**Kick-off: self-driving counterbalance forklift**

Small warehouses and factories order their trucks from our catalogue. They have one or two trucks, mixed work and no room for a separate automated fleet. They want one seated electric counterbalance forklift that runs its regular routes alone and that a driver can take over at any time. We expect to build 120 a year.

**Work**
- Carry 2,000 kg with its centre 500 mm from the fork face, and raise it to 3,000 mm at 0.25 m/s or more.
- Travel with that load at 1.8 m/s or more in both directions, driven or driverless.
- Climb a short 10 % ramp fully laden, and hold there with the power off.
- Work a six-hour shift on one charge. Customers have 48 V chargers.

**Buildings**
- Pass a doorway 1,500 mm wide and 2,600 mm high with the forks down.
- Ride in a goods lift 3,600 mm long and rated at 6 t, with the load on board.
- Turn within a radius of 2,100 mm.
- Indoors, dry, 0 to 40 °C, on level concrete apart from the ramp.

**Must fit**
- Pallets of 1,200 x 800 mm, entered from either side.
- Customers' forks and attachments to ISO 2328 class 2A.

**People**
- Others work on foot around it. Anyone on either side, and the driver, must be able to stop it by hand. Touching someone while it travels towards its tail must also stop it.
- ISO 3691-1 and 3691-4 for the truck, ISO 22915-2 for stability and ISO 6055 for the driver's overhead protection.

**Upkeep**
- Customers exchange the battery with a workshop hoist, leaving the driver's overhead protection in place.

Processes and suppliers are open.

## Design

**1. What the load does to the truck**

The fork face stands 345 mm ahead of the front axle, so the load acts at 845 mm: 2,000 x 0.845 = 1,690 kg m. The truck weighs 3,210 kg, with its centre of mass estimated 750 mm behind that axle: 3,210 x 0.75 = 2,408 kg m. That is 1.42 times the load's moment, and leaves (2,408 - 1,690) / 1.48 = 485 kg on the rear wheels. Truck and load come to 5,210 kg, inside the 6 t lift.

**2. Drive in front, steer behind**

- One driven and steered rear wheel is simpler, but fails on the ramp. The ramp needs 5.1 kN for the slope and about 1.0 kN for rolling. The 485 kg at the rear grip with only 2.4 kN at a friction of 0.5. So both front wheels are driven.
- A rear axle that steers 60° puts the turning centre 1,480 / tan 60° = 854 mm to one side, and the tail sweeps 2,270 mm. A twin wheel on one post turns ±90°, so the truck pivots about the middle of its front axle. The tail corner sweeps 1,866 mm.

**3. A mast that passes the door**

A single-stage mast for 3,000 mm needs rails about 3.4 m tall. Two stages stand 2,018 mm high. Two rams push the inner mast up 1,458.5 mm, and leaf chains double that at the forks.

- **Lift.** Two loads (payload and an estimated 210 kg of carriage and forks) plus about 190 kg of inner mast make 4,610 kg, or 45 kN. Two 45 mm bores have 3,180 mm², so the oil stands at 142 bar; the supply is rated at 160. At 29 L/min the rams rise 152 mm/s and the forks 300.
- **Rams.** The 36 mm rod has 1,642 mm free at full lift and buckles at π²EI/L² = 62 kN. It carries 23.
- **Rails.** At full lift the roller pairs overlap by 331 mm, and each roller presses with about 23 kN upright and 25 at 2° forward. Contact stress reaches about 870 MPa. S355 starts to yield at about 600, so the flanges are 450 HB wear steel, welded to S355 webs.
- **Tilt.** At full lift and 2° forward, where a spacer ends the stroke, the payload asks 19.6 x 0.93 = 18.2 kN m; mast and carriage add less than 2.5. Two 70/32 cylinders, pulling at about 0.37 m, give 36 kN m at 160 bar. A 0.8 mm one-way throttle in each rod-end port slows the mast as it tilts forward. The valve block pushes that way with 50 bar at most: 200 bar against the throttles would put about 340 on rod ends made for 200.

**4. Wheel drives that leave room for the mast**

A motor on the axle line would crowd the mast pivot. A 19:85 spur stage sets it 130 mm back, and a 6:1 planetary set in the hub brings the ratio to 26.8.

- 5 kW at 2,230 rpm gives 2.0 m/s and 540 N m at each wheel, 1,380 at peak. The ramp needs 6.1 kN x 0.229 / 2 = 700 N m: above the rating, so only for short climbs.
- A 35 N m spring-applied brake holds 939 N m a wheel, or 8.2 kN, equal to a 16 % slope.
- The tyre's middle lies within the width of the larger taper bearing.
- Spur teeth put no thrust on the bearings. They are noisier than helical ones, which I accept.

**5. Steering at standstill**

The empty truck puts 16 kN on the twin tyres. Each tyre scrubs about its own contact patch, with an estimated mean radius of 46 mm: 0.7 x 16 kN x 46 mm = 515 N m. The servo with its 50:1 gearbox and 17:68 gears gives 450 rated and 900 peak, so it turns at standstill on its peak torque.

**6. Weight in the tail**

Ballast works best farthest from the front axle. A cast-iron shell gives the outer shape, with walls under 60 mm for the foundry. Eight flame-cut steel slabs fill the truck out; steel is 9 % denser than iron. Seven are bolted and one is welded ahead of the bulkhead.

**7. A battery that leaves past the guard**

Four lithium iron phosphate modules give 48 V x 450 Ah = 21.6 kWh. The hood opens 80° with the seat on it. The battery rises between its cable trays, 15 mm clear of each, and leaves to the right with its sling in a slot in the guard. The slot is 130 mm wide, 107 at its mouth, and the roof slats stand 126 mm apart.

**8. Seeing and stopping**

- The navigation lidar stands on a tower, 2,360 mm at its top. A second scanner looks down behind, and two watch low at the tail corners. A 3D camera and fork-tip sensors look ahead.
- Stop buttons sit on both rear pillars, the armrest and the screen. They share two channels with a contact edge round the tail and sides.
- No such edge can guard the forks. Driverless and forks first, the truck therefore creeps at 0.3 m/s.

**9. How the pieces are made, at 120 a year**

- Frame, masts, carriage and guard: cut plate, sawn bar and bent tube, welded. This needs no large tools, and each piece stays flat or has bends about parallel axes only.
- Counterweight, upper tail and gear cases: sand-cast iron with draft, then drilled or bored.
- Hood, dash, cowls and side covers: thermoformed ABS, with drafted walls and rounded corners.
- Shafts, hubs, pins and bushes: turned. Gears: hobbed, hardened and ground.
- Oil tank: rotationally moulded. Column shroud: printed.
- Bought: motors, brakes, planetary sets, cylinders, pump, valves, bearings, chains, forks, wheels, seat, battery modules, scanners and controllers.
- Our own circuit board drives valves, brakes and contactor.

**10. Cables and hoses**

- Cables pass the battery in two trays. Roof cables climb inside the pillars.
- Carriage leads run over pulleys on the chain sheaves' pins, so they keep their length as the forks rise.
- Hoses run from tank to pump, valve block and cylinders, and return through a filter. A floor hatch opens over filler, filter and valves.

**11. Order of assembly**

1. Weld the frame; bolt in both wheel drives and the steering unit.
2. Fit slabs, controller panel, counterweight and upper tail.
3. Fit tank, pump, valves, tilt cylinders, battery and floor.
4. Bolt on the guard; add covers, hood, seat, dash and column.
5. Nest carriage, inner mast and outer mast; lower them onto the pivots and pin the tilt rods.
6. Hang the forks; add backrest, bumper, roof box, scanners and screen.

For service, once rams, chains and leads are freed, the two top pins draw out with a puller and the inner mast lifts out. The roof box opens at the back.

**12. Check against the brief**

- 2,000 kg at 500 mm: met upright, with a factor of 1.42.
- Lift to 3,000 mm at 0.25 m/s: height met; speed not shown under full load. The flow gives 0.30 m/s, but 142 of 160 bar leave only 18 for friction in seals, rollers and chains and for losses in hoses and valves. These have to be worked out; if they need more, the supply must be rated higher.
- 1.8 m/s both ways: met at 2.0 with a driver. Driverless tail first, the drives give the same speed, but a safe stop from it isn't shown (see the stops below). **Missed** driverless forks first, at 0.3 m/s. That needs safety scanners that watch the path ahead past a load on the forks; their places, and the stopping distance from 1.8 m/s, have to be worked out.
- 10 % ramp: met, on peak torque; the brakes hold 16 %.
- Six-hour shift: to be tested. 80 % of the charge allows a mean draw of 2.9 kW.
- 48 V charging: to be tested. The voltage fits, but each customer's charger must suit lithium iron phosphate cells and the socket's pilot and CAN contacts.
- Doorway: met, 1,275 x 2,360 mm.
- Goods lift: met, 5,210 kg and 3,355 mm with a tall load on a pallet carried lengthwise.
- Turning radius: met, 1,866 mm.
- Pallets: met; the forks shift in 58 mm steps to suit either side. Entered from its long side, a pallet leaves the tips up to 270 mm beyond it, so the floor behind must be free. Entered from its short side, it puts the load's centre up to 0.96 m ahead of the front axle, which limits the load to 1,690 / 0.96 = 1,760 kg.
- ISO 2328 class 2A: met for forks, 407 mm over the lips. **Missed** for attachments: the upper bar has no notch in its middle to hold them sideways. The notch's width and depth have to be taken from the standard. The fork stop behind the lip would bar an attachment's hooks too, so it is screwed on and comes off with the forks; its two screws leave the bar's middle free.
- Stops by hand and by touch: fitted; response to be tested. Touch alone doesn't protect at speed: from 1.8 m/s the brakes need 5,210 x 1.8² / (2 x 8,200) = 1.03 m, and the edge is 38 mm deep. The tail scanners must therefore be safety-rated and brake the truck before it touches anyone; their fields have to be worked out before release.
- Battery exchange: to be tested. The roof bar at the slot's inner end stands 40 mm to the left of the battery's middle, so the sling hangs straight over it. A bar over the middle would push the sling about 20 mm to the right, which is more than the 15 mm of side clearance.
- 0 to 40 °C and the four standards: to be tested. ISO 6055 asks for 903 mm from the seat index point to the guard. The 933 drawn start at the unloaded cushion, but that point lies about 97 mm above the loaded one. The cushion would have to sink 67 mm and is drawn only 48 thick, so room is probably short: the point has to be established for the chosen seat, and the seat must come down or the roof go up by what is lacking.

The main weak spot is forward tilt at height. At full lift and 5° forward the rear wheels would carry almost nothing, and a controller fault or a burst tilt hose could let the mast fall that far. A spacer in each tilt cylinder therefore ends its stroke at 2° forward. There the rear wheels still carry (2,408 - 45 - 2,000 x 0.959) / 1.48 = 300 kg, where 45 is an estimate for the leaning mast; the forks dip less at floor level too. A fast fall could still tip the truck as it hits that stop. The throttles hold it to about 3°/s, so load and mast arrive with an estimated 0.5 x 26,000 x 0.052² = 35 J, while tipping takes about 51 kN x 1.9 mm = 97 J. Tyres and mast also give, so this fall is to be tested. Above 500 mm the safety controller allows forward tilt only standing on the brakes. The controller also slows travel with raised forks to 0.3 m/s, and to 0.1 m/s above 1,500 mm.

The model below has no scanners ahead and no middle notch in the upper fork bar. Both must be added before release.

design.py (build123d, millimetres) builds the pieces and their assembly, and ends with product, the parts list, where each made piece names the folder of its shop programs. Part 1 of 6:

FILE: design.py
"""Autonomous three-wheel counterbalance forklift, 2 t, 48 V, 3 m lift.

x points forward, y to the driver's left, z up; the origin lies on the floor under the front axle.
Where a piece has two copies, the right one comes first.
"""
import functools
import itertools
import math

from build123d import *


X, Y, Z = Vector(1, 0, 0), Vector(0, 1, 0), Vector(0, 0, 1)
SIDES = (-1, 1)
PITCH = {3: 0.5, 4: 0.7, 5: 0.8, 6: 1, 8: 1.25, 10: 1.5, 12: 1.75, 16: 2, 20: 2.5}  # ISO 261 coarse
CLEAR = {3: 3.4, 4: 4.5, 5: 5.5, 6: 6.6, 8: 9, 10: 11, 12: 13.5, 16: 17.5, 20: 22}  # ISO 273 medium
FINE = 1.5  # pitch of the bearing nuts, oil plugs and fork latches
EDGE = 0.6  # chamfer on turned pieces
BACKLASH = 0.12
GRIP = 0.03  # by which a bearing cup is larger than its seat, N7
TYRE_STRETCH = 1.022  # of a tyre's bore on its rim

# Axes
AXLE_Z, REAR_X, REAR_Z = 229, -1480, 190
PIVOT = (25, AXLE_Z)  # mast pivot
STROKE, SINK = 1458.5, 20  # up and down, doubled by the chains: the forks go from the floor to 3000
TILT_RANGE = (-7, 2)

# Frame
BODY_Y, SIDE_T = 532, 12
SEAM_X, SEAM_Z, WAIST_SLOPE = -1322, 630, 0.232  # the waist line falls toward the front
BELLY_Z, BELLY_T, BELLY_Y = 105, 20, 490
BAY_Z = BELLY_Z + BELLY_T
BULKHEAD_X, BULKHEAD_T = -1210, 30
BAY_X = BULKHEAD_X + BULKHEAD_T
WALL_X, WALL_T = -640, 12
NOSE_X = WALL_X + WALL_T
BAY_Y, BAY_T = 456, 10
CHEEK_Y, CHEEK_T = 328, 20
DRIVE_Y = CHEEK_Y + CHEEK_T
FLOOR_Z, FLOOR_T, MAT_T, STEP_Z, STEP_T = 605, 6, 5, 465, 8
DECK_Z, DECK_T = 926, 8
FENDER_T, FENDER_Y = 10, (400, 622)
FENDER_PATH = [(-312, 131), (-262, 176, 20), (-262, 503, 250), (135, 503)]
VENTS = [(-1096 + 71.5 * k, 446 - 23.5 * k, -988 + 55.5 * k, 284) for k in range(6)]
FRONT_GUSSET_Y, GUSSET_T = 437, 15
REAR_GUSSET_Y = 410
FLOOR_SCREWS = [(x, s * (CHEEK_Y + CHEEK_T / 2)) for x in (-570, -375, -130) for s in SIDES]
HATCH_X = -335  # behind this the floor lifts out, over filler, filter and valves; the seam lies under the mat
HOOD_PIVOT, HOOD_OPEN, HINGE_Y, HINGE_T = (-1305, DECK_Z), 80, REAR_GUSSET_Y - 12, 10  # open, it stands clear of the battery and its sling
HOOD_WAIST, WAIST_X = 421, (-1190, -950)  # here the hood is narrow enough to swing between the rear pillars
STRUT_FOOT, STRUT_EYE, STRUT_Y = (-1152, 380), (-1135, 816), HOOD_WAIST - HINGE_T - 6  # on the left side, behind the battery
HOOD_LATCH, LATCH_BAR, HOOD_LATCH_L = (-300, 772), (8, 32), 9
POWER_WAY, SIGNAL_WAY = (0, 680), (140, 670)  # cable ways through bulkhead and panel
FRONT_WAYS = [(-170, 545), (0, 545), (170, 545)]  # cable ways through the bay's front wall
CHARGE_AT = (-800, 225)  # on the left side
SEAT_WAY, DASH_WAY = (-1158, -172), (-78, 0)
BUMPER_WAY = (BULKHEAD_X - 12, 468)  # a notch in the belly's edge: the bumper's leads leave above its underside
TRAY, TRAY_X, TRAY_Z = (40, 100, 3), (-1040, -810), 530  # the harness passes the battery along the bay walls
TRAY_Y = BAY_Y - TRAY[0] / 2
TIE_X, TIE_Z, CLIP_Y, CLIP_SCREW = -62, 445, 120, 13  # a clip under the front tie holds the mast's harness

# Counterweight
TAIL_X, TAIL_R, TAIL_CORNER, TAIL_WALL = -1660, 950, 110, 40
TAIL_BOTTOM, TAIL_TOP, TAIL_DRAFT = 140, 935, 1.6
TAIL_PARTING, CAP_PARTING = 575, 715
LEDGE_Z, LEDGE_TOP, LEDGE_Y, LUG_TOP = 595, 625, 235, 668
SLAB_T, SLAB_Y, ARCH_R = 200, 195, 300
SLAB_BOLTS = [(y, z) for z in (LEDGE_Z - 1.5 * SLAB_T, LEDGE_Z - SLAB_T / 2) for y in (260, 410)]
CENTRE_SLAB = (150, 320, 150)  # between the steering ribs
TOP_SLAB_T, BAY_SLAB = 100, (60, 232, 495)  # on the ledges; before the bulkhead: thickness, half width, top
TAIL_BOLTS = [(-1440, s * 360) for s in SIDES]
CAP_BOLTS = [(-1365, s * 355) for s in SIDES]
LID_SCREWS, LID_GRIP = [(-1402, s * 405) for s in SIDES], (-1385, -1353, 388)  # a finger notch before each screw
TOW_X, PEEP, PEEP_AT = -1630, 50, (20, 512)

# Covers
COVER_Y, COVER_RIM, COVER_W = 517, 469, 3
HOOD_W, HOOD_X, HOOD_HEM = 4, -1290, 790
HOOD_Z = DECK_Z + DECK_T + HOOD_W
HOOD_CUP = (-806, -340)
COVER_BLOCKS = [(-1100, 875), (-720, 620)]
COWL_X, COWL_FOOT, COWL_Z, COWL_W, COWL_DRAFT = -366, 440, 615, 3, 2
COWL_SLOPE, COWL_SCREW_Z = (-215, 0.39), 515  # where its top starts to rise, and how steeply
BLOCK, WASHER = (48, 40, 20), (6.4, 18, 1.6)
SPACER = {6: (6.4, 10, HOOD_W), 8: (8.4, 13, HOOD_W)}  # these take a screw's force past the plastic
SHELF_Z, SHELF_T, DASH_Z, DASH_W, DASH_X, DASH_Y = 940, 6, 1020, 3, -338, 464
DASH_FOOT = SHELF_Z + SHELF_T
DASH_SCREWS = [(-232, s * 366) for s in SIDES]

# Drives, in the frame of one drive: z points outward from the cheek
DRIVE_M, DRIVE_TEETH, HUB_RATIO = 2.5, (19, 85), 6
MOTOR_X = -DRIVE_M * sum(DRIVE_TEETH) / 2
CASE_H, CASE_FLOOR, CASE_LID_T, GEAR_Z, GEAR_W = 50, 20, 12, 22, 25
CASE_R, CASE_POCKET = (135, 122), (112, 70)
CASE_BEARING, CASE_RELIEF, MOTOR_PILOT = (52, 15), (42, 16), 80  # bearing 6205, whose outer ring slides into an H7 seat, and room under its inner ring
RING_Z = CASE_H + CASE_LID_T
HOUSING_Z, HOUSING_FLANGE, DISC_Z = 110, 130, 217
MOTOR_L, BRAKE_L = 215, 77.3
DOWEL, CASE_DOWELS = (16, 80), [(-72, s * 112) for s in SIDES]  # tight in the case, they locate lid and cheek
DOWEL_SLIP = 1  # each way: in lid and cheek the second dowel stands in a slot that points at the first
ENCODER_SCREWS = [(s * 32, 0) for s in SIDES]
FRONT_TYRE_Y, FRONT_TYRE_W, REAR_TYRE_Y, REAR_TYRE_W, REAR_DISC_Y = 524, 200, 92, 130, 106
TAPER = {30212: (60, 110, 23.75, 22, 19), 30210: (50, 90, 21.75, 20, 17), 30208: (40, 80, 19.75, 18, 16), 30206: (30, 62, 17.25, 16, 14)}  # ISO 355
ABUTMENT = {30212: 96, 30210: 80, 30208: 71, 30206: 56}  # the shoulder's bore behind each cup: it clears the cage, and leaves a rim of 2.5 to 3 for a drift or a puller

# Steering
STEER_M, STEER_TEETH, STEER_BOX_RATIO = 3, (17, 68), 50
PINION_Y = STEER_M * sum(STEER_TEETH) / 2
STEER_PLATE_Z, STEER_PLATE_T, STEER_Y, STEER_RIB_T = 420, 30, 170, 20
STEER_END, GEAR_GUARD = -1584, (5, 90, 160)  # plate, ribs and bridge come within a finger's width of the counterweight, and guard the gears
BRIDGE_Z, BRIDGE_T, STEER_GEAR_Z, STEER_GEAR_W = 600, 12, 547, 30
BRIDGE_BOLTS = [(REAR_X + dx, s * (STEER_Y + STEER_RIB_T / 2)) for s in SIDES for dx in (-60, 70)]
BRIDGE_DOWEL, BRIDGE_DOWELS = (8, 30), [(REAR_X + 5, s * (STEER_Y + STEER_RIB_T / 2)) for s in SIDES]  # reamed with the housing's seat, they fix the gears' centres

# Mast and carriage
UPRIGHT = (120, 50, 15)  # depth, flange, wall
MAST_Z, OUTER_TOP, INNER_TOP = 110, 2003, 2018
OUTER_X, OUTER_Y, INNER_X, INNER_Y, MAST_Y = 120, 330, 142, 275, 345
INNER_FLANGE, INNER_LIP_Z, WEB_BEVEL, INNER_TIE_T = 75, 210, (9, 12), 15
RAM = (85, 255)
RAM_FOOT, HEAD_Z, HEAD_T = 140, 1965, 40
BAND_Z, BAND_H, BAND_T, BAND_X, BAND_RIB_T = 1563, 65, 20, -5, 20
STAY_Z, STAY_T = 1585, 20
SHEAVE, SHEAVE_R, CHAIN_Y = (105, 1895), 55, 170
ROLLER_BORE, ROLLER_D, ROLLER_W, RACE_W, ROLLER_SEAT, PAD_SHIM = 40, 89.6, 31, 28, 6, 1
TOP_PIN_HOLE, TOP_PLATE_Z = ROLLER_BORE + 0.02, 1980
TOP_ROLLER, FOOT_ROLLER = (INNER_X + 60, 1940), (OUTER_X + 60, 150)
UPRIGHT_HEAD = 2 * (OUTER_TOP - TOP_ROLLER[1])
CARRIAGE_ROLLERS = [(INNER_X + 60, z) for z in (165, 510)]
CARRIAGE_X, CARRIAGE_Y, CARRIAGE_T = 160, 195, 25
LEAD_TIE_D, LEAD_TIES = 6, [(CARRIAGE_X + 12, z) for z in (340, 370)]  # holes for the ties that hold the carriage's leads, below their pulleys even at full lift
LEAD_Z = 255  # the leads go forward under the chain lugs
STOP_BAR, STOP_BAR_AT, CARRIAGE_STOP_T = (25, 40), (192, 440), 25
OVERRUN = 10  # of the carriage past full lift, to its stop
ANCHOR_Z = 300
FORK_L, FORK_W, FORK_T, FORK_Y, FORK_Z = 1070, 100, 40, 291, 83
FORK_DROP, CARRIAGE_H, LIP = 76, 407, (16, 13)  # ISO 2328 class 2A: from the blade's underside to the carriage, over both lips, and each lip
CARRIAGE_Z = FORK_Z - FORK_T + FORK_DROP
LIP_TOP = CARRIAGE_Z + CARRIAGE_H
FORK_TOP = LIP_TOP + 29
BAR_X, BAR_T, BAR_H, BAR_Y, LIP_R = 265, 40, 110, 515, 1.5
BAR_Z = (CARRIAGE_Z, LIP_TOP - BAR_H)
NOTCH_PITCH, NOTCH = 58, (11, 6)
FORK_SPREAD = 3 * NOTCH_PITCH  # each way
FORK_STOP_X, FORK_STOP_SCREWS = 14, (-60, 60)  # from the upper bar's rear face, and from its middle
NOTCH_YS = [s * (FORK_Y + dy) for s in SIDES for dy in range(-FORK_SPREAD, FORK_SPREAD + 1, NOTCH_PITCH)]
FORK_X = BAR_X + BAR_T + FORK_T
FORK_TAPER, FORK_TIP = 960, 14
DUCT_SCREWS, DUCT_DROP = (600, 930), 14
PALLET_CAMERA, PALLET_CAMERA_AT, CAMERA_BAR = (110, 70, 45), (235, 345), (10, 70)
REST_T, REST_TOP, REST_MID, REST_X = 10, 1075, 655, 330
REST_BOLTS = [(BAR_X + BAR_T / 2, z) for z in (BAR_Z[0] + BAR_H / 2 - 20, BAR_Z[0] + BAR_H / 2 + 20, BAR_Z[1] + BAR_H / 2 - 20, BAR_Z[1] + BAR_H / 2 + 20)]
TILT_EYE, TILT_BASE, TILT_Y = (162, 676), (-305, 505), 392
SENSOR_BASE, SENSOR_EYE, SENSOR_Y = (-104, 959), (160, 818), 425

# Guard
PILLAR, SLEEVE = (55, 40, 4), (18, 2.5)
REAR_PILLAR_Y, FRONT_PILLAR_Y = 445, 487
REAR_PILLAR = [(-1293, 660), (-1293, 1350, 1500), (-1132, 1988)]
FRONT_PILLAR = [(-60, 540), (-423, 1970, 170), (-740, 1970)]
REAR_PILLAR_BOLTS = [(REAR_PILLAR[0][0], z) for z in (705, 865)]
FRONT_PILLAR_BOLTS = [(-68, 572), (-83, 631)]
ROOF_Z, RAIL_Y, RAIL, RAIL_X = 2003, 485, (40, 60, 4), -1200
BEAM_X, MID_BAR_X, GRID_BAR_X, HOOP_X = -1135, -760, -925, -371
HOOP = [(-740, -446), (HOOP_X, -446, 80), (HOOP_X, 446, 80), (-740, 446)]
HOOP_BAR, GRID_BAR, HANDLE_D = (12, 60), (30, 40), 25
SLAT_YS, SLAT = [142 * k - 355 for k in range(6)], (16, 22)
STOP_AT = (REAR_PILLAR[0][0], 1232)
DRAW_HOLE, DRAW_AT = 25, (REAR_PILLAR[0][0], 1050)  # in each rear pillar's inner wall, for drawing the cables in

# Automation kit
RACK_Z, RACK_T, RACK_Y = 1898, 5, 345
RACK_ARM, RACK_ARM_X, ARM_WINDOW = (40, 3, 300), -1420, (75, 115)
BOX_X, BOX_Y, BOX_Z, BOX_TOP, SHEET = (-1403, -1190), 285, RACK_Z + RACK_T, 2022, 3
BOX_END_T = 4
BOX_PLUGS = [(x, z) for x in (-1380, -1213) for z in (1931, 1968)]
BOX_SCREWS = [(x, s * 262) for s in SIDES for x in (-1370, -1225)]
SPARE_HOLES = [(x, s * y) for x, y in ((BOX_X[0] + 14, 145), (BOX_X[1] - 14, 100)) for s in SIDES]  # tapped for optional kit, and closed by screws
BOX_WAY = (235, 1973)  # where the harness enters
BOX_RIB, BOX_RIB_Z = 12, (BOX_Z + 9, BOX_Z + 79)  # the back is screwed to two ribs, and comes off for service
BACK_SCREWS = [(s * (BOX_Y - SHEET - BOX_RIB / 2), z) for s in SIDES for z in (BOX_RIB_Z[0] + 10, BOX_RIB_Z[1] - 10)]
TOP_ANTENNA, LOW_ANTENNA = (-1235, 130), (-1230, -50)  # on the box beside the tower, and under the rack plate
TOWER_X, TOWER_Y, TOWER_TOP = (-1325, -1225), 74, 2236
TOWER_SCREWS = [(x, s * 58) for s in SIDES for x in (-1337, -1211)]
VISOR_H, TOWER_BACK_SCREWS = 24, [(TOWER_X[0] + 14, z) for z in (2062, 2092, 2162, 2192)]
LIDAR_X, LIDAR_Z, TOTAL_H = -1297, TOWER_TOP + 6, 2360
LIDAR_SCREWS = [(LIDAR_X + dx, dy) for dx in (-53, 53) for dy in (-62, 62)]
CAMERA_X, SOUNDER_AT, SPOT_AT, SPOT_SCREW = -1378, (-150, 1970), (15, 1975), 41
TOWER_WAY, LIDAR_WAY, CAMERA_WAY, SLANT_WAY = (sum(TOWER_X) / 2, 0), (LIDAR_X + 10, 0), (CAMERA_X + 25, 0), (0, 2085)
BEACON_AT, SIDE_LAMP_AT, WORK_LAMP_AT = (-1138, 1970), (-688, 1970), (-272, 450, 1684)
LAMP_WAY = (-340, 1640)
SCREEN_X, SCREEN_Y, SCREEN_Z = (-480, -405), (-440, -110), (1476, 1684)
SCREEN_MID = (sum(SCREEN_X) / 2, sum(SCREEN_Y) / 2)
SCREEN_BUTTONS = [(-412, z) for z in (1628, 1578, 1528)]
DISPLAY_AT = (-248, 1572)
BUMPER_X, BUMPER_Y, BUMPER_END, BUMPER_Z, BUMPER_T, EDGE_W = -1795, 637.5, -335, 128, 8, 38
TAB_XS, TAB_REAR_Y, TAB_HOLES = (-1273, -990, -428), 335, (18, 215)
TAB_Y, TAB_X, TAB_T = 592, -1750, 8
SCANNER_AT = (-1686, 529)

# Driver's place
SEAT_Y, SEAT_X = 35, -1150
CUSHION_Z = 1030  # 933 under the guard before it sinks
SEAT_SCREWS = [(x, SEAT_Y + s * 150) for s in SIDES for x in (-1172, -760)]
ARM_Y, ARM_T = SEAT_Y - 225, 10
ARM_SEAT_SCREWS, ARM_SCREWS = [(-930, 1060), (-780, 1070)], [(-980, 1280), (-850, 1280)]
WHEEL_AT, WHEEL_LEAN = (-418, 175, 1285), 30
COLUMN_FOOT_Z = DASH_FOOT + SPACER[6][2]
COLUMN_X = WHEEL_AT[0] + (WHEEL_AT[2] - COLUMN_FOOT_Z - 6) * math.tan(math.radians(WHEEL_LEAN))
COLUMN_SCREWS = [(COLUMN_X + dx, WHEEL_AT[1] + s * 45) for s in SIDES for dx in (-26, 26)]
PEDAL_X, PEDAL_YS = -272, (-65, 95)

# Electrics and hydraulics
PANEL_T = 10
PANEL_SCREWS = [(s * 388, z) for s in SIDES for z in (640, 900)]
PANEL_UNITS = {"Traction inverter": ((150, 190, 70), [(-297, 790), (-137, 790)]), "Pump inverter": ((170, 230, 85), [(287, 780)]),
               "Steering drive": ((100, 140, 45), [(135, 830)]), "Main contactor": ((64, 90, 75), [(35, 868)]), "Main fuse": ((40, 120, 35), [(-30, 840)]),
               "Steering fuse": ((40, 70, 30), [(85, 715)]), "Return bar": ((130, 62, 35), [(-150, 660)]), "Pre-charge unit": ((56, 86, 60), [(34, 775)])}
BAY_UNITS = {"DC-DC converter": ((120, 190, 55), [(-320, 780)]), "Safety controller": ((220, 130, 50), [(-135, 825)]), "Fuse box": ((150, 130, 50), [(90, 825)])}
ROOF_UNITS = {"Navigation computer": ((120, 210, 60), [(-1260, 125)]), "Ethernet switch": ((90, 130, 50), [(-1275, -165)]), "Inertial sensor": ((50, 60, 30), [(-1295, -40)])}
UNITS = PANEL_UNITS | BAY_UNITS | ROOF_UNITS
STUDS = {"Traction inverter": 5, "Pump inverter": 5, "Steering drive": 3, "Main contactor": 2, "Pre-charge unit": 2, "Main fuse": 2, "Steering fuse": 2, "Return bar": 5, "DC-DC converter": 4, "Battery management box": 6}
PORTS = {"Safety controller": (9, 3), "Fuse box": (6, 2), "Navigation computer": (5, 2), "Ethernet switch": (3, 2), "Inertial sensor": (1, 1)}  # keyed M12 sockets, across and up
BOARD, BOARD_AT, STANDOFF = (180, 100, 1.6), (300, 800), 12
BOARD_HOLES = [(sx * (BOARD[0] / 2 - 5), sy * (BOARD[1] / 2 - 5)) for sx in (-1, 0, 1) for sy in SIDES]
PACK_X, PACK_Y, PACK_RIM, PACK_TOP, PACK_T = (-1090, -700), 350, 401, 510, 6
PACK_MID, PACK_FOOT = sum(PACK_X) / 2, (50, 48, 20)
MODULE, MODULE_YS, POLE = (320, 165, 336), [170 * k - 255 for k in range(4)], (140, 348)
MODULE_HOLES = [(s * 172, dy) for s in SIDES for dy in (-55, 55)]
MODULE_SCREWS = [(PACK_MID + dx, y + dy) for y in MODULE_YS for dx, dy in MODULE_HOLES]
PACK_BOLTS, PACK_LID_SCREWS = [[(PACK_MID + k * dx, s * (PACK_Y + 28)) for s in SIDES for k in SIDES] for dx in (140, 70)]
BMS_AT, BMS = (-1000, 0), (160, 260, 90)
TANK_AT, TANK = (-470, -160), (280, 230, 390)
STRAP_SCREWS = [(TANK_AT[0], TANK_AT[1] + s * (TANK[1] / 2 + 24)) for s in SIDES]
PUMP_AT = (-470, 45)
VALVE_AT, VALVE = (250, 440), (130, 110, 80)
GAUGE_PORT, HORN_AT, KEY_AT, PLUG_H = (-54, 0), (-150, 505), (-285, 55), 35


# Ways of drawing

def polar(r, angles, centre=(0, 0)):
    return [(centre[0] + r * math.cos(math.radians(a)), centre[1] + r * math.sin(math.radians(a))) for a in angles]


def ring_of(n, circle, start=0, centre=(0, 0)):
    return polar(circle / 2, [start + 360 * k / n for k in range(n)], centre)


def rect(x0, x1, y0, y1, r=0):
    return [(x0, y0, r), (x1, y0, r), (x1, y1, r), (x0, y1, r)]


def mirrored(half):
    """A whole outline from the half of it that has x > 0."""
    return half + [(-c[0], *c[1:]) for c in reversed(half)]


def both_hands(half):
    """A whole outline from the half of it that has y > 0."""
    return half + [(c[0], -c[1], *c[2:]) for c in reversed(half)]


def line_of(corners, closed=True):
    """Lines through corners (x, y); a third number rounds that corner."""
    points, runs = [Vector(c[0], c[1]) for c in corners], []
    for k, (c, p) in enumerate(zip(corners, points)):
        if len(c) < 3 or not c[2]:
            runs.append((p, None, p))
            continue
        a, b = (points[k - 1] - p).normalized(), (points[(k + 1) % len(points)] - p).normalized()
        half = math.radians(a.get_angle(b)) / 2
        runs.append((p + a * (c[2] / math.tan(half)), p + (a + b).normalized() * (c[2] / math.sin(half) - c[2]), p + b * (c[2] / math.tan(half))))
    edges = []
    for k, (start, middle, end) in enumerate(runs):
        if middle is not None:
            edges.append(Edge.make_three_point_arc(start, middle, end))
        onward = runs[(k + 1) % len(runs)][0]
        if (closed or k + 1 < len(runs)) and (onward - end).length > 1e-6:
            edges.append(Edge.make_line(end, onward))
    return Wire(edges)


def face_of(corners, inset=0):
    wire = line_of(corners)
    face = Face(wire.offset_2d(-inset, Kind.INTERSECTION) if inset else wire)
    return face if face.normal_at().Z > 0 else -face


def prism(corners, axis, lo, hi, inset=0):
    """An outline drawn along an axis. Its corners are (y, z) for "x", (x, z) for "y" and (x, y) for "z"."""
    lo, hi = sorted((lo, hi))
    plane = {"x": Plane.YZ.offset(lo), "y": Plane.XZ.offset(-hi), "z": Plane.XY.offset(lo)}[axis]
    return Solid.extrude(plane * face_of(corners, inset), plane.z_dir * (hi - lo))


def block(x0, x1, y0, y1, z0, z1, r=0):
    solid = prism(rect(x0, x1, y0, y1), "z", z0, z1)
    return solid.fillet(r, solid.edges()) if r else solid


def peg(d, start, way, length):
    return Solid.make_cylinder(d / 2, length, Plane(origin=start, z_dir=way))


def drum(d, z0, z1, centre=(0, 0)):
    return peg(d, (*centre, z0), Z, z1 - z0)


def spun(profile):
    return Solid.revolve(Plane.XZ * face_of(profile), 360, Axis.Z)


def slot(a, b, width):
    u = (Vector(*b) - Vector(*a)).normalized() * (width / 2)
    n = Vector(-u.Y, u.X)
    return [(p.X, p.Y, width / 2) for p in (Vector(*a) - u - n, Vector(*b) + u - n, Vector(*b) + u + n, Vector(*a) - u + n)]


def tapped(d, start, way, depth):
    """A blind tapped hole; the drill goes three pitches deeper."""
    return peg(d, start, way, depth).fuse(peg(round(d - PITCH[d], 1), start, way, depth + 3 * PITCH[d]))


def threads(d, starts, way, depth, male=False, pitch=None):
    return [{"male": male, "d": d, "pitch": pitch or PITCH[d], "from": list(p), "to": list(Vector(*p) + way * depth)} for p in starts]


def holes_for(listed):
    return [peg(t["d"], t["from"], Vector(*t["to"]) - Vector(*t["from"]), math.dist(t["from"], t["to"])) for t in listed if not t["male"]]


def built(solids, cut=()):
    with BuildPart() as piece:
        add(list(solids))
        if cut:
            add(list(cut), mode=Mode.SUBTRACT)
    return piece.part


def plate(t, corners, holes=None, windows=(), cut=()):
    """A flat piece on z = 0. holes: {diameter: centres}."""
    with BuildPart() as piece:
        with BuildSketch():
            add(corners if isinstance(corners, Face) else face_of(corners))
            for window in windows:
                add(face_of(window), mode=Mode.SUBTRACT)
            for d, centres in (holes or {}).items():
                with Locations(*centres):
                    Circle(d / 2, mode=Mode.SUBTRACT)
        extrude(amount=t)
        if cut:
            add(list(cut), mode=Mode.SUBTRACT)
    return piece.part


def sheet_section(t, r, path):
    """Both faces of a sheet whose middle follows path; r, or a corner's third number, is the inner radius."""
    points, faces = [Vector(c[0], c[1]) for c in path], {1: [], -1: []}
    ways = [(b - a).normalized() for a, b in zip(points, points[1:])]
    for k, (c, p) in enumerate(zip(path, points)):
        a, b = ways[max(k - 1, 0)], ways[min(k, len(ways) - 1)]
        mitre, turn = Vector(-a.Y - b.Y, a.X + b.X) / (1 + a.dot(b)), a.cross(b).Z
        for s, corners in faces.items():
            q = p + mitre * (s * t / 2)
            corners.append((q.X, q.Y, 0 if abs(turn) < 1e-9 else (c[2] if len(c) > 2 else r) + t * (s * turn < 0)))
    return faces[1] + faces[-1][::-1]


def folded(t, r, path, axis, lo, hi, cut=()):
    return built([prism(sheet_section(t, r, path), axis, lo, hi)], cut)


def bar(w, h, length, wall=0, cut=()):
    """Flat bar or box tube along z."""
    with BuildPart() as piece:
        with BuildSketch():
            if wall:
                RectangleRounded(w, h, 1.5 * wall)
                RectangleRounded(w - 2 * wall, h - 2 * wall, wall / 2, mode=Mode.SUBTRACT)
            else:
                Rectangle(w, h)
        extrude(amount=length)
        if cut:
            add(list(cut), mode=Mode.SUBTRACT)
    return piece.part


def channel(depth, flange, wall, length, cut=()):
    """Along z, with its back on y = 0."""
    return built([block(-depth / 2, depth / 2, 0, flange, 0, length)], [block(wall - depth / 2, depth / 2 - wall, wall, flange, 0, length), *cut])


def bent(w, h, path, wall=0, cut=()):
    """Bar or tube bent in the XY plane; w lies in that plane. Without h it is round."""
    wire = line_of(path, closed=False)
    start = Plane(origin=wire @ 0, x_dir=Z.cross(wire % 0), z_dir=wire % 0)
    with BuildPart() as piece:
        with BuildSketch(start):
            if not h:
                Circle(w / 2)
            elif wall:
                RectangleRounded(w, h, 1.5 * wall)
                RectangleRounded(w - 2 * wall, h - 2 * wall, wall / 2, mode=Mode.SUBTRACT)
            else:
                Rectangle(w, h)
        sweep(path=wire)
        if cut:
            add(list(cut), mode=Mode.SUBTRACT)
    return piece.part


def stepped(z0, outside, inside=()):
    """A turned profile (r, z) from steps (diameter, z where it ends), with its outer corners chamfered."""
    def chain(steps):
        ends = [z0] + [z for _, z in steps]
        return [(d / 2, z) for k, (d, _) in enumerate(steps) for z in ends[k:k + 2]]
    corners = chain(outside) + (chain(inside)[::-1] or [(0, outside[-1][1]), (0, z0)])
    profile = []
    for before, p, after in zip(corners[-1:] + corners, corners, corners[1:] + corners[:1]):
        a, b = Vector(*before) - Vector(*p), Vector(*after) - Vector(*p)
        if p[0] and b.cross(a).Z > 0 and min(a.length, b.length) > 2.4 * EDGE:
            profile += [tuple(Vector(*p) + v.normalized() * EDGE)[:2] for v in (a, b)]
        else:
            profile.append(p)
    return profile


def necked(profile, d, z0, z1):
    """A turned profile with a neck before the shoulder at z1."""
    k = next(k for k, (_, z) in enumerate(profile) if z == z1)
    return [*profile[:k], (profile[k][0], z0), (d / 2, z0), (d / 2, z1), *profile[k + 1:]]


def turned(profile, cut=()):
    with BuildPart() as piece:
        with BuildSketch(Plane.XZ):
            add(face_of(profile))
        revolve(axis=Axis.Z)
        if cut:
            add(list(cut), mode=Mode.SUBTRACT)
    return piece.part


def toothed(module, teeth, z0, z1, room=0):
    """Involute spur teeth, 20 degrees, with one tooth on +x; with room, the hole that they slide into."""
    pitch = module * teeth / 2
    base, root, tip = pitch * math.cos(math.radians(20)), pitch - 1.25 * module + 4 * room, pitch + module + 4 * room

    def flank(r, k, s):
        involute = lambda a: math.tan(a) - a
        half = (math.pi * module / 2 - BACKLASH + room) / (2 * pitch) + involute(math.radians(20)) - involute(math.acos(min(base / r, 1)))
        return polar(r, [360 * k / teeth + s * math.degrees(half)])[0]

    low, edges = max(base, root), []
    for k in range(teeth):
        for s in SIDES:
            edges.append(Edge.make_three_point_arc(*[flank(r, k, s) for r in (low, (low + tip) / 2 - module / 6, tip)]))
            if low > root:
                edges.append(Edge.make_line(flank(root, k, s), flank(low, k, s)))
        edges += [Edge.make_line(flank(tip, k, -1), flank(tip, k, 1)), Edge.make_line(flank(root, k, 1), flank(root, k + 1, -1))]
    return Solid.extrude(Face(Wire(edges)).moved(Pos(0, 0, z0)), Z * (z1 - z0))


def mound(corners, z0, z1, draft, r=0, inset=0):
    """A drafted body from z0 to z1 (up or down), rounded at z1."""
    face = face_of(corners, inset).moved(Pos(0, 0, z0))
    solid = Solid.extrude_taper(face if z1 > z0 else -face, Z * (z1 - z0), draft)
    return solid.fillet(r, rim(solid, z1)) if r else solid


def blended(body, boss, r):
    """A boss on a body, with a fillet where they meet."""
    both = body.fuse(boss)
    foot = both.bounding_box().min.Z + 1
    return both.fillet(r, [e for e in new_edges(body, boss, combined=both) if e.center().Z > foot])


def rim(shape, z):
    return [e for e in shape.edges() if all(abs((e @ u).Z - z) < 1e-3 for u in (0, 0.5, 1))]


# Ways of placing

def at(point, way=Z, x=None):
    way = Vector(way)
    return Plane(origin=point, z_dir=way, x_dir=x or (X if abs(way.X) < 0.1 else Y)).location


def side(y):
    """A plate drawn in (x, z), with its left face at y."""
    return at((0, y, 0), -Y)


def pair(y, t):
    """Two such plates, with their inner faces at -y and y."""
    return [side(-y), side(y + t)]


def cross(x):
    """A plate drawn in (y, z), with its rear face at x."""
    return at((x, 0, 0), X)


def turned_over(z, t):
    """A level plate drawn for the left side, and its copy on the right."""
    return [Pos(0, 0, z + t) * Rot(180, 0, 0), Pos(0, 0, z)]


def outward(y, *points):
    """Places (x, z) on both sides, with z pointing outward."""
    return [at((x, s * y, z), Y * s) for s in SIDES for x, z in points]


def inward(y, *points):
    return [at((x, s * y, z), Y * -s) for s in SIDES for x, z in points]


def on(frames, z=0, points=((0, 0),), flip=False):
    """Places (x, y) at height z in each frame."""
    return [f * Pos(*p, z) * Rot(180 * flip, 0, 0) for f in frames for p in points]


HERE = [Location()]


def level(z, points, flip=False):
    return on(HERE, z, points, flip)


def aimed(a, b, y):
    """A frame at (x, z) a whose x points to b; its y is the truck's."""
    return Pos(a[0], y, a[1]) * Rot(0, -math.degrees(math.atan2(b[1] - a[1], b[0] - a[0])), 0)


def corners_of(size):
    """The two fixing holes of a control unit."""
    return [(s * (size[0] / 2 - 9), s * (size[1] / 2 - 9)) for s in SIDES]


def fixings(units, hand=1):
    """hand: -1 for units on a plate's rear face."""
    return [(p[0] + hand * dx, p[1] + dy) for size, places in units.values() for p in places for dx, dy in corners_of(size)]


# Standard parts

def hexagon(across):
    return ring_of(6, across / math.cos(math.pi / 6))


@functools.cache
def make_screw(standard, d, length):
    if standard == "ISO4017":
        across, high = {6: (10, 4), 8: (13, 5.3), 10: (16, 6.4), 12: (18, 7.5), 16: (24, 10), 20: (30, 12.5)}[d]
        return built([prism(hexagon(across), "z", 0, high), drum(d, -length, 0)])
    if standard == "ISO4762":
        head, key = {3: (5.5, 2.5), 4: (7, 3), 5: (8.5, 4), 6: (10, 5), 8: (13, 6), 10: (16, 8), 12: (18, 10), 16: (24, 14)}[d]
        return built([drum(head, 0, d), drum(d, -length, 0)], [prism(hexagon(key), "z", 0.45 * d, d)])
    head, key = {4: (7.6, 2.5), 5: (9.5, 3), 6: (10.5, 4), 8: (14, 5)}[d]
    dome = spun([(0, -length), (d / 2, -length), (d / 2, 0), (head / 2, 0), (head / 2, 0.15 * d), (0.45 * d, 0.55 * d), (0, 0.55 * d)])
    return built([dome], [prism(hexagon(key), "z", 0.2 * d, d)])


def make_nut(d, across, high):  # ISO 4032
    return plate(high, hexagon(across), {d: [(0, 0)]})


def make_ring(bore, outside, width):
    return built([drum(outside, 0, width)], [drum(bore, 0, width)])


def make_grommet(hole, wall, bore=0):
    """A rubber bush with its flange on z = 0, drawn free."""
    return built([drum(hole + 6, 0, 2), drum(hole + 0.4, -wall, 0)], [drum(bore or hole - 4, -wall, 2)])


CLINCH = {5: (6.4, 8.7, 2), 6: (8.7, 11, 4)}  # shank, body, height


def make_hole_plug(hole, wall):
    """A blind rubber bush with its flange on z = 0, drawn free."""
    return built([spun([(0, -wall), (hole / 2 + 0.2, -wall), (hole / 2 + 0.2, 0), (hole / 2 + 2, 0), (hole / 2 + 1, 1.5), (0, 1.5)])])


def make_clinch_nut(d):
    shank, body, high = CLINCH[d]
    return built([drum(body, 0, high), drum(shank, -0.9, 0)], [drum(d, -1, high)])


def make_grub(d, length, key):
    """A set screw or a taper plug, down from z = 0."""
    return built([turned(stepped(-length, [(d, 0)]))], [prism(hexagon(key), "z", -0.4 * length, 0)])


def make_dowel(d, length):  # ISO 2338
    lead = d / 10
    return turned([(0, 0), (d / 2 - lead, 0), (d / 2, lead), (d / 2, length - lead), (d / 2 - lead, length), (0, length)])


NIPPLE, NIPPLE_THREAD, GREASE_HOLE = 6, 8, 3


def make_grease_nipple():  # DIN 71412 A
    return built([drum(NIPPLE, -5.5, 0), prism(hexagon(7), "z", 0, 3), spun([(0, 3), (2.4, 3), (2.4, 6), (3.25, 7.5), (2.2, 10.5), (0, 10.5)])], [drum(2, -6, 11)])


def grease_way(top, outlet):
    """Down a pin's axis from the nipple's thread, and out to its side."""
    return [drum(NIPPLE, top - NIPPLE_THREAD, top), drum(NIPPLE - PITCH[NIPPLE], outlet - 3, top), peg(GREASE_HOLE, (0, 0, outlet), X, 20)]


def make_cable_clip():
    return built([peg(14.6, (0, -6, 7.3), Y, 12), block(-2, 19, -6, 6, 0, 1.8)], [peg(10, (0, -6, 7.3), Y, 12), drum(5.3, 0, 2, (CLIP_SCREW, 0))])


def make_bearing_cup(number):
    bore, outside, _, _, width = TAPER[number]
    race = 0.41 * outside
    return turned([(race, 0), (outside / 2, 0), (outside / 2, width), (race + 0.27 * width, width)])


def make_bearing_cone(number):
    bore, outside, total, width, cup = TAPER[number]
    race, rib = 0.41 * outside - 0.03, bore / 2 + 0.16 * (outside - bore) + 2
    return turned([(bore / 2, total - width), (race + 0.27 * (total - width), total - width), (race + 0.27 * cup, cup), (rib, cup + 1), (rib, total), (bore / 2, total)])


def make_seal(bore, outside, width):  # DIN 3760 A
    return turned([(bore / 2, 0), (outside / 2, 0), (outside / 2, width), (outside / 2 - 2, width), (outside / 2 - 2, 2), (bore / 2 + 3, 2), (bore / 2 + 3, width - 2), (bore / 2, width - 2)])


def make_slotted_nut(d, outside, width):
    return built([drum(outside, 0, width)], [drum(d, 0, width)] + [Rot(0, 0, a) * block(outside / 2 - 2.5, outside, -3, 3, 0, width) for a in range(0, 360, 90)])


def key_room(d, width, depth, z0, z1):
    """The seat of a DIN 6885 A key in a shaft, on +x."""
    return prism(slot((0, z0 + width / 2), (0, z1 - width / 2), width), "x", d / 2 - depth, d / 2 + 6)


def make_key(d, width, high, depth, z0, z1):
    return built([prism(slot((0, z0 + width / 2), (0, z1 - width / 2), width), "x", d / 2 - depth, d / 2 - depth + high)])


def keyway(key, z0, z1):
    d, width, high, depth = key[:4]
    return block(0, d / 2 - depth + high + 0.3, -width / 2, width / 2, z0, z1)


# Frame

def waist(x):
    return SEAM_Z - WAIST_SLOPE * (x - SEAM_X)


def wheel_room(grow=0):
    """All that lies inside the fender's outer face, drawn along y."""
    outer = sheet_section(FENDER_T + 2 * grow, 0, [(*c[:2], c[2] - grow) if len(c) > 2 else c for c in FENDER_PATH])[:4]
    return outer + [(outer[-1][0], 0), (outer[0][0], 0)]


def tab_holes():
    return [(x, s * (TAB_Y - TAB_HOLES[1])) for s in SIDES for x in TAB_XS]


def pump_feet():
    return [(PUMP_AT[0] + dx, PUMP_AT[1] + dy) for dx in (-108, 108) for dy in (30, 230)]


def make_belly():
    x, y = BUMPER_WAY
    edge = [(-320, BELLY_Y), (x + 11, BELLY_Y), (x + 11, y, 8), (x - 11, y, 8), (x - 11, BELLY_Y), (SEAM_X + 8, BELLY_Y), (SEAM_X + 8, 360, 15), (BULKHEAD_X, 330)]
    return plate(BELLY_T, both_hands(edge), {10: tab_holes() + pump_feet(), 12: PACK_BOLTS, 8: STRAP_SCREWS})


def wall_outline(shoulder, top):
    inner = BODY_Y - SIDE_T
    return mirrored([(BELLY_Y - 3, BAY_Z), (inner, 182), (inner, shoulder), (BAY_Y + BAY_T, shoulder), (BAY_Y + BAY_T, top)])


def slab_bolts():
    return [(s * y, z) for s in SIDES for y, z in SLAB_BOLTS] + [(s * 90, STEER_PLATE_Z + STEER_PLATE_T + CENTRE_SLAB[2] / 2) for s in SIDES]


def make_bulkhead():
    board = [(BOARD_AT[0] + dx, BOARD_AT[1] + dy) for dx, dy in BOARD_HOLES]
    blind = [tapped(6, (*p, BULKHEAD_T), -Z, 14) for p in fixings(BAY_UNITS)] + [tapped(3, (*p, BULKHEAD_T), -Z, 8) for p in board]
    holes = {CLEAR[20]: slab_bolts(), 8: PANEL_SCREWS, 90: [POWER_WAY], 50: [SIGNAL_WAY]}
    return plate(BULKHEAD_T, wall_outline(590, DECK_Z), holes, cut=blind)


def make_front_wall():
    return plate(WALL_T, wall_outline(STEP_Z, 850), {70: FRONT_WAYS, 11: [HOOD_LATCH], 6: fixings({"valve": (VALVE, [VALVE_AT])})})


def make_bay_wall():
    outline = [(BAY_X, BAY_Z), (WALL_X, BAY_Z), (WALL_X, 850), (-690, DECK_Z, 60), (BAY_X, DECK_Z)]
    return plate(BAY_T, outline, {CLEAR[6]: COVER_BLOCKS, 70: [CHARGE_AT]})


def case_bolts():
    return polar(123.5, (-105, -65, 65, 105)) + polar(108, (-150, -100, 100, 150), (MOTOR_X, 0))


def dowel_slot(x, y):
    return slot((x, y - DOWEL_SLIP), (x, y + DOWEL_SLIP), DOWEL[0])


CHEEK_DOWELS = [(x, AXLE_Z + y) for x, y in CASE_DOWELS]


def make_cheek():
    outline = [(NOSE_X, BAY_Z), (-300, BAY_Z), (-280, 92), (80, 92, 20), (80, 365, 20), (-50, 440), (-50, FLOOR_Z),
               (-190, FLOOR_Z), (-190, 565, 10), (-275, 565, 10), (-275, FLOOR_Z), (NOSE_X, FLOOR_Z)]
    holes = {184: [(MOTOR_X, AXLE_Z)], TRUNNION_SEAT: [PIVOT], 10: [(x, AXLE_Z + y) for x, y in case_bolts()], 30.3: [TILT_BASE], 44: [(-420, 555)],
             DOWEL[0]: CHEEK_DOWELS[:1]}
    return plate(CHEEK_T, outline, holes, [dowel_slot(*CHEEK_DOWELS[1])], cut=[tapped(8, (x, FLOOR_Z, CHEEK_T / 2), -Y, 16) for x, _ in FLOOR_SCREWS[::2]])


def make_front_tie():
    return plate(WALL_T, rect(-CHEEK_Y, CHEEK_Y, TIE_Z, FLOOR_Z), {8: [HORN_AT]}, cut=[tapped(5, (CLIP_Y - CLIP_SCREW, TIE_Z, WALL_T / 2), Y, 11)])


def make_cable_tray():
    return channel(*TRAY, TRAY_X[1] - TRAY_X[0])


def make_keel_bar():
    return bar(60, 20, 2 * CHEEK_Y)


def side_plate(s):
    middle = BODY_Y - SIDE_T / 2
    above = prism([(SEAM_X - 10, waist(SEAM_X - 10)), (0, waist(0)), (0, 700), (SEAM_X - 10, 700)], "y", -600, 600)
    vents = [prism(slot(v[:2], v[2:], 15), "y", -600, 600) for v in VENTS]
    fender = prism(wheel_room(), "y", -600, 600) & block(-400, 0, -600, 600, 200, 700)
    foot = [block(-267, 0, -600, 600, 0, 200), block(-318, 0, -600, 600, 0, 186)]
    charge = [peg(d, (CHARGE_AT[0] + dx, 500, CHARGE_AT[1]), Y, 50) for d, dx in ((56, 0), (6, -42), (6, 42))] if s > 0 else []
    return folded(SIDE_T, 20, [(s * middle, 640), (s * middle, 172), (s * 495.6, 119)], "x", SEAM_X + 1, -150, [above, fender, *foot, *vents, *charge])


def make_right_side_plate():
    return side_plate(-1)


def make_left_side_plate():
    return side_plate(1)


def fender(s):
    inner, outer = FENDER_Y
    tip = FENDER_PATH[-1][0]
    corners = block(tip - 40, tip + 1, -700, 700, 490, 520) - prism(rect(tip - 90, tip, s * inner, s * outer, 25), "z", 480, 530)
    holes = [peg(7, (x, s * y, 520), -Z, 30) for x, y in ((35, 580), (92, 580))] + [peg(7, (-280, s * y, z), X, 30) for y, z in ((555, 205), (595, 205))]
    return folded(FENDER_T, 0, FENDER_PATH, "y", s * inner, s * outer, [corners, *holes])


def make_right_fender():
    return fender(-1)


def make_left_fender():
    return fender(1)


def make_fender_strap():  # stiffens the fender's front end, and is plug-welded through its slot
    return plate(SHEET, rect(0, 105, FENDER_Y[0] + 5, FENDER_Y[0] + 45, 5), windows=[slot((68, FENDER_Y[0] + 25), (88, FENDER_Y[0] + 25), 10)])


def step(s):
    outer, top = BODY_Y - SIDE_T - STEP_T / 2, STEP_Z - STEP_T / 2
    cut = [block(-355, 0, -FRONT_GUSSET_Y - GUSSET_T, FRONT_GUSSET_Y + GUSSET_T, 400, 500), prism(wheel_room(), "y", -600, 600) & block(-400, 0, -600, 600, 0, 440)]
    cut += [drum(9, 400, 500, (x, s * y)) for x in (-468, -390) for y in (400, 470)]
    return folded(STEP_T, 10, [(s * DRIVE_Y, top), (s * outer, top), (s * outer, 360)], "x", NOSE_X, -184, cut)


def make_right_step():
    return step(-1)


def make_left_step():
    return step(1)

def keeper_screw(pin):
    return (pin[0] + 24, pin[1] - 22)


def cowl_seat(s, z=COWL_SCREW_Z):
    """On the cowl's leaning rear wall, in line with the gusset; z points outward."""
    foot = Pos(COWL_X, s * (FRONT_GUSSET_Y + GUSSET_T / 2), COWL_FOOT) * Rot(0, COWL_DRAFT, 0)
    return foot * Pos(0, 0, z - COWL_FOOT) * Rot(0, -90, 0)


def make_front_gusset():
    low, screw, high = [(cowl_seat(1, z) * Pos(0, 0, -COWL_W)).position for z in (485, COWL_SCREW_Z, 550)]
    outline = [(-355, 400), (-10, 400), (-10, 510), (-56, 660, 10), (-116, 660, 10), (-131, 592), (high.X, high.Z, 10), (low.X, low.Z), (-355, 478)]
    holes = {30.3: [TILT_BASE], 12: FRONT_PILLAR_BOLTS, 8: [keeper_screw(TILT_BASE)]}
    thread = tapped(6, (screw.X, screw.Z, GUSSET_T / 2), X.rotate(Axis.Z, -COWL_DRAFT), 16)
    return plate(GUSSET_T, outline, holes, cut=[prism(wheel_room(), "z", 0, GUSSET_T), thread])


def make_rear_gusset():
    outline = [(BULKHEAD_X, 665), (BULKHEAD_X, DECK_Z), (-1255, DECK_Z), (-1255, 945), (-1280, 1012, 14), (-1318, 945), (-1318, 665)]
    return plate(GUSSET_T, outline, {12: REAR_PILLAR_BOLTS, 17: [(-1283, 968)], 6: [HOOD_PIVOT]})


def steer_bolts():
    return ring_of(6, 164, 30, (REAR_X, 0))


def make_steer_plate():
    return plate(STEER_PLATE_T, both_hands([(BULKHEAD_X, STEER_Y), (STEER_END, STEER_Y), (-1603, 60)]), {130: [(REAR_X, 0)], CLEAR[12]: steer_bolts()})


def make_steer_rib():
    outline = [(BULKHEAD_X, 330), (BULKHEAD_X, BRIDGE_Z), (STEER_END - 5, BRIDGE_Z), (STEER_END, 410), (-1290, 410)]
    dowel = peg(BRIDGE_DOWEL[0], (BRIDGE_DOWELS[0][0], BRIDGE_Z, STEER_RIB_T / 2), -Y, 22)
    return plate(STEER_RIB_T, outline, cut=[dowel, *[tapped(10, (x, BRIDGE_Z, STEER_RIB_T / 2), -Y, 20) for x, _ in BRIDGE_BOLTS[:2]]])


TRUNNION_D, TRUNNION_SEAT, TRUNNION_L, TRUNNION_BEVEL = 49.92, 66, 34, 6  # welded into the cheek from both faces and dressed flush
TRUNNION = [(0, 0), (TRUNNION_D / 2 - 1, 0), (TRUNNION_D / 2, 1), (TRUNNION_D / 2, TRUNNION_L), (TRUNNION_SEAT / 2 - TRUNNION_BEVEL, TRUNNION_L),
            (TRUNNION_SEAT / 2 - 0.02, TRUNNION_L + TRUNNION_BEVEL), (TRUNNION_SEAT / 2 - 0.02, TRUNNION_L + CHEEK_T - TRUNNION_BEVEL),
            (TRUNNION_SEAT / 2 - TRUNNION_BEVEL, TRUNNION_L + CHEEK_T), (0, TRUNNION_L + CHEEK_T)]


def make_trunnion():
    return turned(TRUNNION)


DECK_X = (-1270, -735)


def make_deck():
    (rear, front), (step_x, wide_x) = DECK_X, (x + 3 for x in WAIST_X)
    wide, narrow = BAY_Y + BAY_T + 1, HINGE_Y + HINGE_T
    hand_hole = rect(STRUT_EYE[0] - 35, STRUT_EYE[0] + 65, STRUT_Y - 135, STRUT_Y - 25, 20)  # to the strut's eye
    edge = [(front, wide, 5), (wide_x, wide, 5), (wide_x, HOOD_WAIST, 6), (step_x, HOOD_WAIST, 5), (step_x, narrow, 5), (rear, narrow)]
    return plate(DECK_T, both_hands(edge), {8: SEAT_SCREWS, 25: [SEAT_WAY]}, [hand_hole])


def make_hinge_arm():
    x, z = HOOD_PIVOT
    outline = [(x - 8, z + DECK_T, 7.9), (x - 8, z - 8, 7.9), (x + 24, z - 24, 10), (x + 72, z - 12, 4), (x + 72, z), (DECK_X[0], z), (DECK_X[0], z + DECK_T)]
    return plate(HINGE_T, outline, {8.3: [HOOD_PIVOT]})


def make_strut_lug():
    x, z = STRUT_EYE
    return plate(HINGE_T, [(x - 30, DECK_Z), (x - 12, z - 12, 9), (x + 10, z - 12, 9), (x + 70, DECK_Z)], {6: [STRUT_EYE]})


def make_strut_post():
    length = BAY_Y - STRUT_Y - 6
    return built([drum(25, 0, length)], [tapped(6, (0, 0, length), -Z, 14)])


def strut_length(angle):
    eye = Vector(*HOOD_PIVOT) + (Vector(*STRUT_EYE) - Vector(*HOOD_PIVOT)).rotate(Axis.Z, angle)
    return (eye - Vector(*STRUT_FOOT)).length


STRUT_L, STRUT_PISTON = strut_length(0), (45, 55)
STRUT_TRAVEL = strut_length(HOOD_OPEN) - STRUT_L


def make_gas_strut():
    end = STRUT_PISTON[1] + STRUT_TRAVEL
    solids = [peg(22, (22, 0, 0), X, end), peg(20, (0, -5.8, 0), Y, 11.6), block(0, 24, -5, 5, -7, 7)]
    return built(solids, [peg(8.1, (0, -6, 0), Y, 12), peg(19, (35, 0, 0), X, end - 35), peg(10.1, (end, 0, 0), X, 22)])


def make_gas_strut_rod():
    back, front = STRUT_PISTON
    return built([peg(18.9, (back, 0, 0), X, front - back), peg(10, (front, 0, 0), X, STRUT_L - front - 6), peg(20, (STRUT_L, -5.8, 0), Y, 11.6)], [peg(8.1, (STRUT_L, -6, 0), Y, 12)])


LATCH_FACE = NOSE_X + 1 + HOOD_LATCH_L
LATCH_PATH = [(-790, DECK_Z - LATCH_BAR[0] / 2), (-700, DECK_Z - LATCH_BAR[0] / 2, 20), (LATCH_FACE - LATCH_BAR[0] / 2, 858, 20), (LATCH_FACE - LATCH_BAR[0] / 2, HOOD_LATCH[1] - 18)]


def make_latch_bracket():  # drawn in (x, z)
    return bent(*LATCH_BAR, LATCH_PATH, cut=[peg(16, (LATCH_FACE, HOOD_LATCH[1], 0), -X, LATCH_BAR[0])])


def pedal_screws():
    return [(PEDAL_X + dx, y) for y in PEDAL_YS for dx in (-25, 135)]


FLOOR_WAYS = [(PEDAL_X + 60, y) for y in PEDAL_YS] + [DASH_WAY]


def make_floor():
    return plate(FLOOR_T, rect(HATCH_X, -52, -DRIVE_Y, DRIVE_Y, 5), {9: FLOOR_SCREWS[4:], 6: pedal_screws(), 24: FLOOR_WAYS})


def make_floor_hatch():
    return plate(FLOOR_T, rect(NOSE_X + 2, HATCH_X - 2, -DRIVE_Y, DRIVE_Y, 5), {9: FLOOR_SCREWS[:4], 25: [(HATCH_X - 45, 0)]})


def make_floor_mat():
    outline = both_hands([(-596, 322, 10), (-350, 322, 25), (-312, 346, 25), (-150, 346, 8), (-150, 316, 8), (-104, 316, 15)])
    return plate(MAT_T, outline, windows=[rect(PEDAL_X - 40, PEDAL_X + 150, y - 36, y + 36, 6) for y in PEDAL_YS])


# Counterweight. The foundry pours walls up to 60 thick, so steel slabs fill a cast shell

def tail_plan(inset, z, apex=TAIL_X, radius=TAIL_R, front=SEAM_X + 120):
    half, corner, big = BODY_Y - inset, TAIL_CORNER - inset, radius - inset
    centre = apex + radius
    reach = math.sqrt((big - corner) ** 2 - (half - corner) ** 2)
    hub = Vector(centre - reach, half - corner, z)
    way = (hub - Vector(centre, 0, z)).normalized()
    left = [Vector(front, half, z), hub + Y * corner, hub + (way + Y).normalized() * corner, hub + way * corner]
    right = [Vector(p.X, -p.Y, z) for p in left]
    return Wire([Edge.make_line(right[0], left[0]), Edge.make_line(*left[:2]), Edge.make_three_point_arc(*left[1:]),
                 Edge.make_three_point_arc(left[3], (centre - big, 0, z), right[3]), Edge.make_three_point_arc(*right[:0:-1]), Edge.make_line(*right[1::-1])])


def tail_hull(rows):
    """rows: (z, inset) or (z, inset, apex, radius); the front end leans like the sides."""
    return Solid.make_loft([tail_plan(r[1], r[0], *r[2:], front=SEAM_X + 180 - abs(r[0] - rows[1][0]) / 20) for r in rows], ruled=True)


def drafted(plan, height):
    face = Face(plan)
    return Solid.extrude_taper(face if face.normal_at().Z * height > 0 else -face, Z * height, TAIL_DRAFT)


def lean(height):
    return height * math.tan(math.radians(TAIL_DRAFT))


def over_waist(lift=0):
    return prism([(-1800, waist(-1800) + lift), (SEAM_X, SEAM_Z + lift), (-1000, SEAM_Z + lift), (-1000, 1100), (-1800, 1100)], "y", -600, 600)


@functools.cache
def weight_body():
    """The counterweight as its pattern has it, with the core print in front."""
    widest = tail_plan(0, TAIL_PARTING, front=SEAM_X + 180)
    hull = drafted(widest, TAIL_BOTTOM - TAIL_PARTING) + drafted(widest, 760 - TAIL_PARTING)
    hull = hull.fillet(30, [e for e in rim(hull, TAIL_BOTTOM) if e.center().X < SEAM_X + 100])
    hull -= prism([(-1800, waist(-1800)), (-1000, waist(-1000)), (-1000, 1100), (-1800, 1100)], "y", -600, 600)
    hull = hull.fillet(12, [e for e in hull.edges() if all(abs((e @ u).Z - waist((e @ u).X)) < 0.01 for u in (0, 0.5, 1)) and e.center().X < SEAM_X + 100])
    feet = [mound(rect(-1500, -1410, s * 440, s * 480, 15), 175, 72, 3, 10) for s in SIDES]
    pads = [mound(rect(x - 24, x + 24, y - 24, y + 24, 20), 175, BELLY_Z, 3) for x, y in rear_tab_holes()]
    return hull.fuse(*feet, *pads)


def rear_tab_holes():
    return [(TAB_X + TAB_HOLES[1], s * TAB_REAR_Y) for s in SIDES]


def weight_groove():
    """The groove round the tail, with the tow recess."""
    band = prism([(-1750, 487), (-1368, 464, 15), (-1368, 498, 15), (-1750, 566)], "y", -600, 600)
    groove = band - Solid.extrude(Face(tail_plan(19, 400)), Z * 200)
    return groove.fuse(band & prism(both_hands([(-1750, 160), (-1610, 75, 15)]), "z", 400, 600))


def weight_room():
    """The hollow, open in front, below and between the ledges, and the wheel arch."""
    room = tail_hull([(185, TAIL_WALL + lean(445)), (LEDGE_Z, TAIL_WALL + 4)])
    sump = tail_hull([(60, 96), (190, 96)]) - [drum(56, 0, 200, p) for p in rear_tab_holes()]
    well = tail_hull([(LEDGE_TOP, TAIL_WALL), (800, TAIL_WALL)])
    gap = tail_hull([(560, TAIL_WALL + 4), (640, TAIL_WALL + 4)]) & block(-1700, -1000, -LEDGE_Y, LEDGE_Y, 500, 700)
    arch = Pos(REAR_X, 0, 0) * spun([(0, 60), (ARCH_R + 4, 60), (ARCH_R - 8, 290, 200), (222, 395, 20), (0, 395)])
    rib = block(-1700, -1592, -135, 135, 455, 575)  # backs the tow recess, 7 clear of the steering gear
    return (room.fuse(sump, well, gap) - rib).fuse(arch, peg(PEEP, (-1620, *PEEP_AT), X, 60))


@functools.cache
def weight_casting():
    return built([weight_body()], [weight_room(), weight_groove(), block(SEAM_X, 0, -600, 600, 0, 900)])


def make_counterweight():
    return built([weight_casting()], weight_holes())


def weight_holes():
    top = LEDGE_TOP
    return ([peg(CLEAR[20], (*p, top), -Z, top - LEDGE_Z) for p in TAIL_BOLTS] + [peg(16, (*p, top), -Z, top - LEDGE_Z) for p in CAP_BOLTS]
            + [tapped(10, (*p, BELLY_Z), Z, 22) for p in rear_tab_holes()] + [peg(25, (TOW_X, 0, 380), Z, 110)])
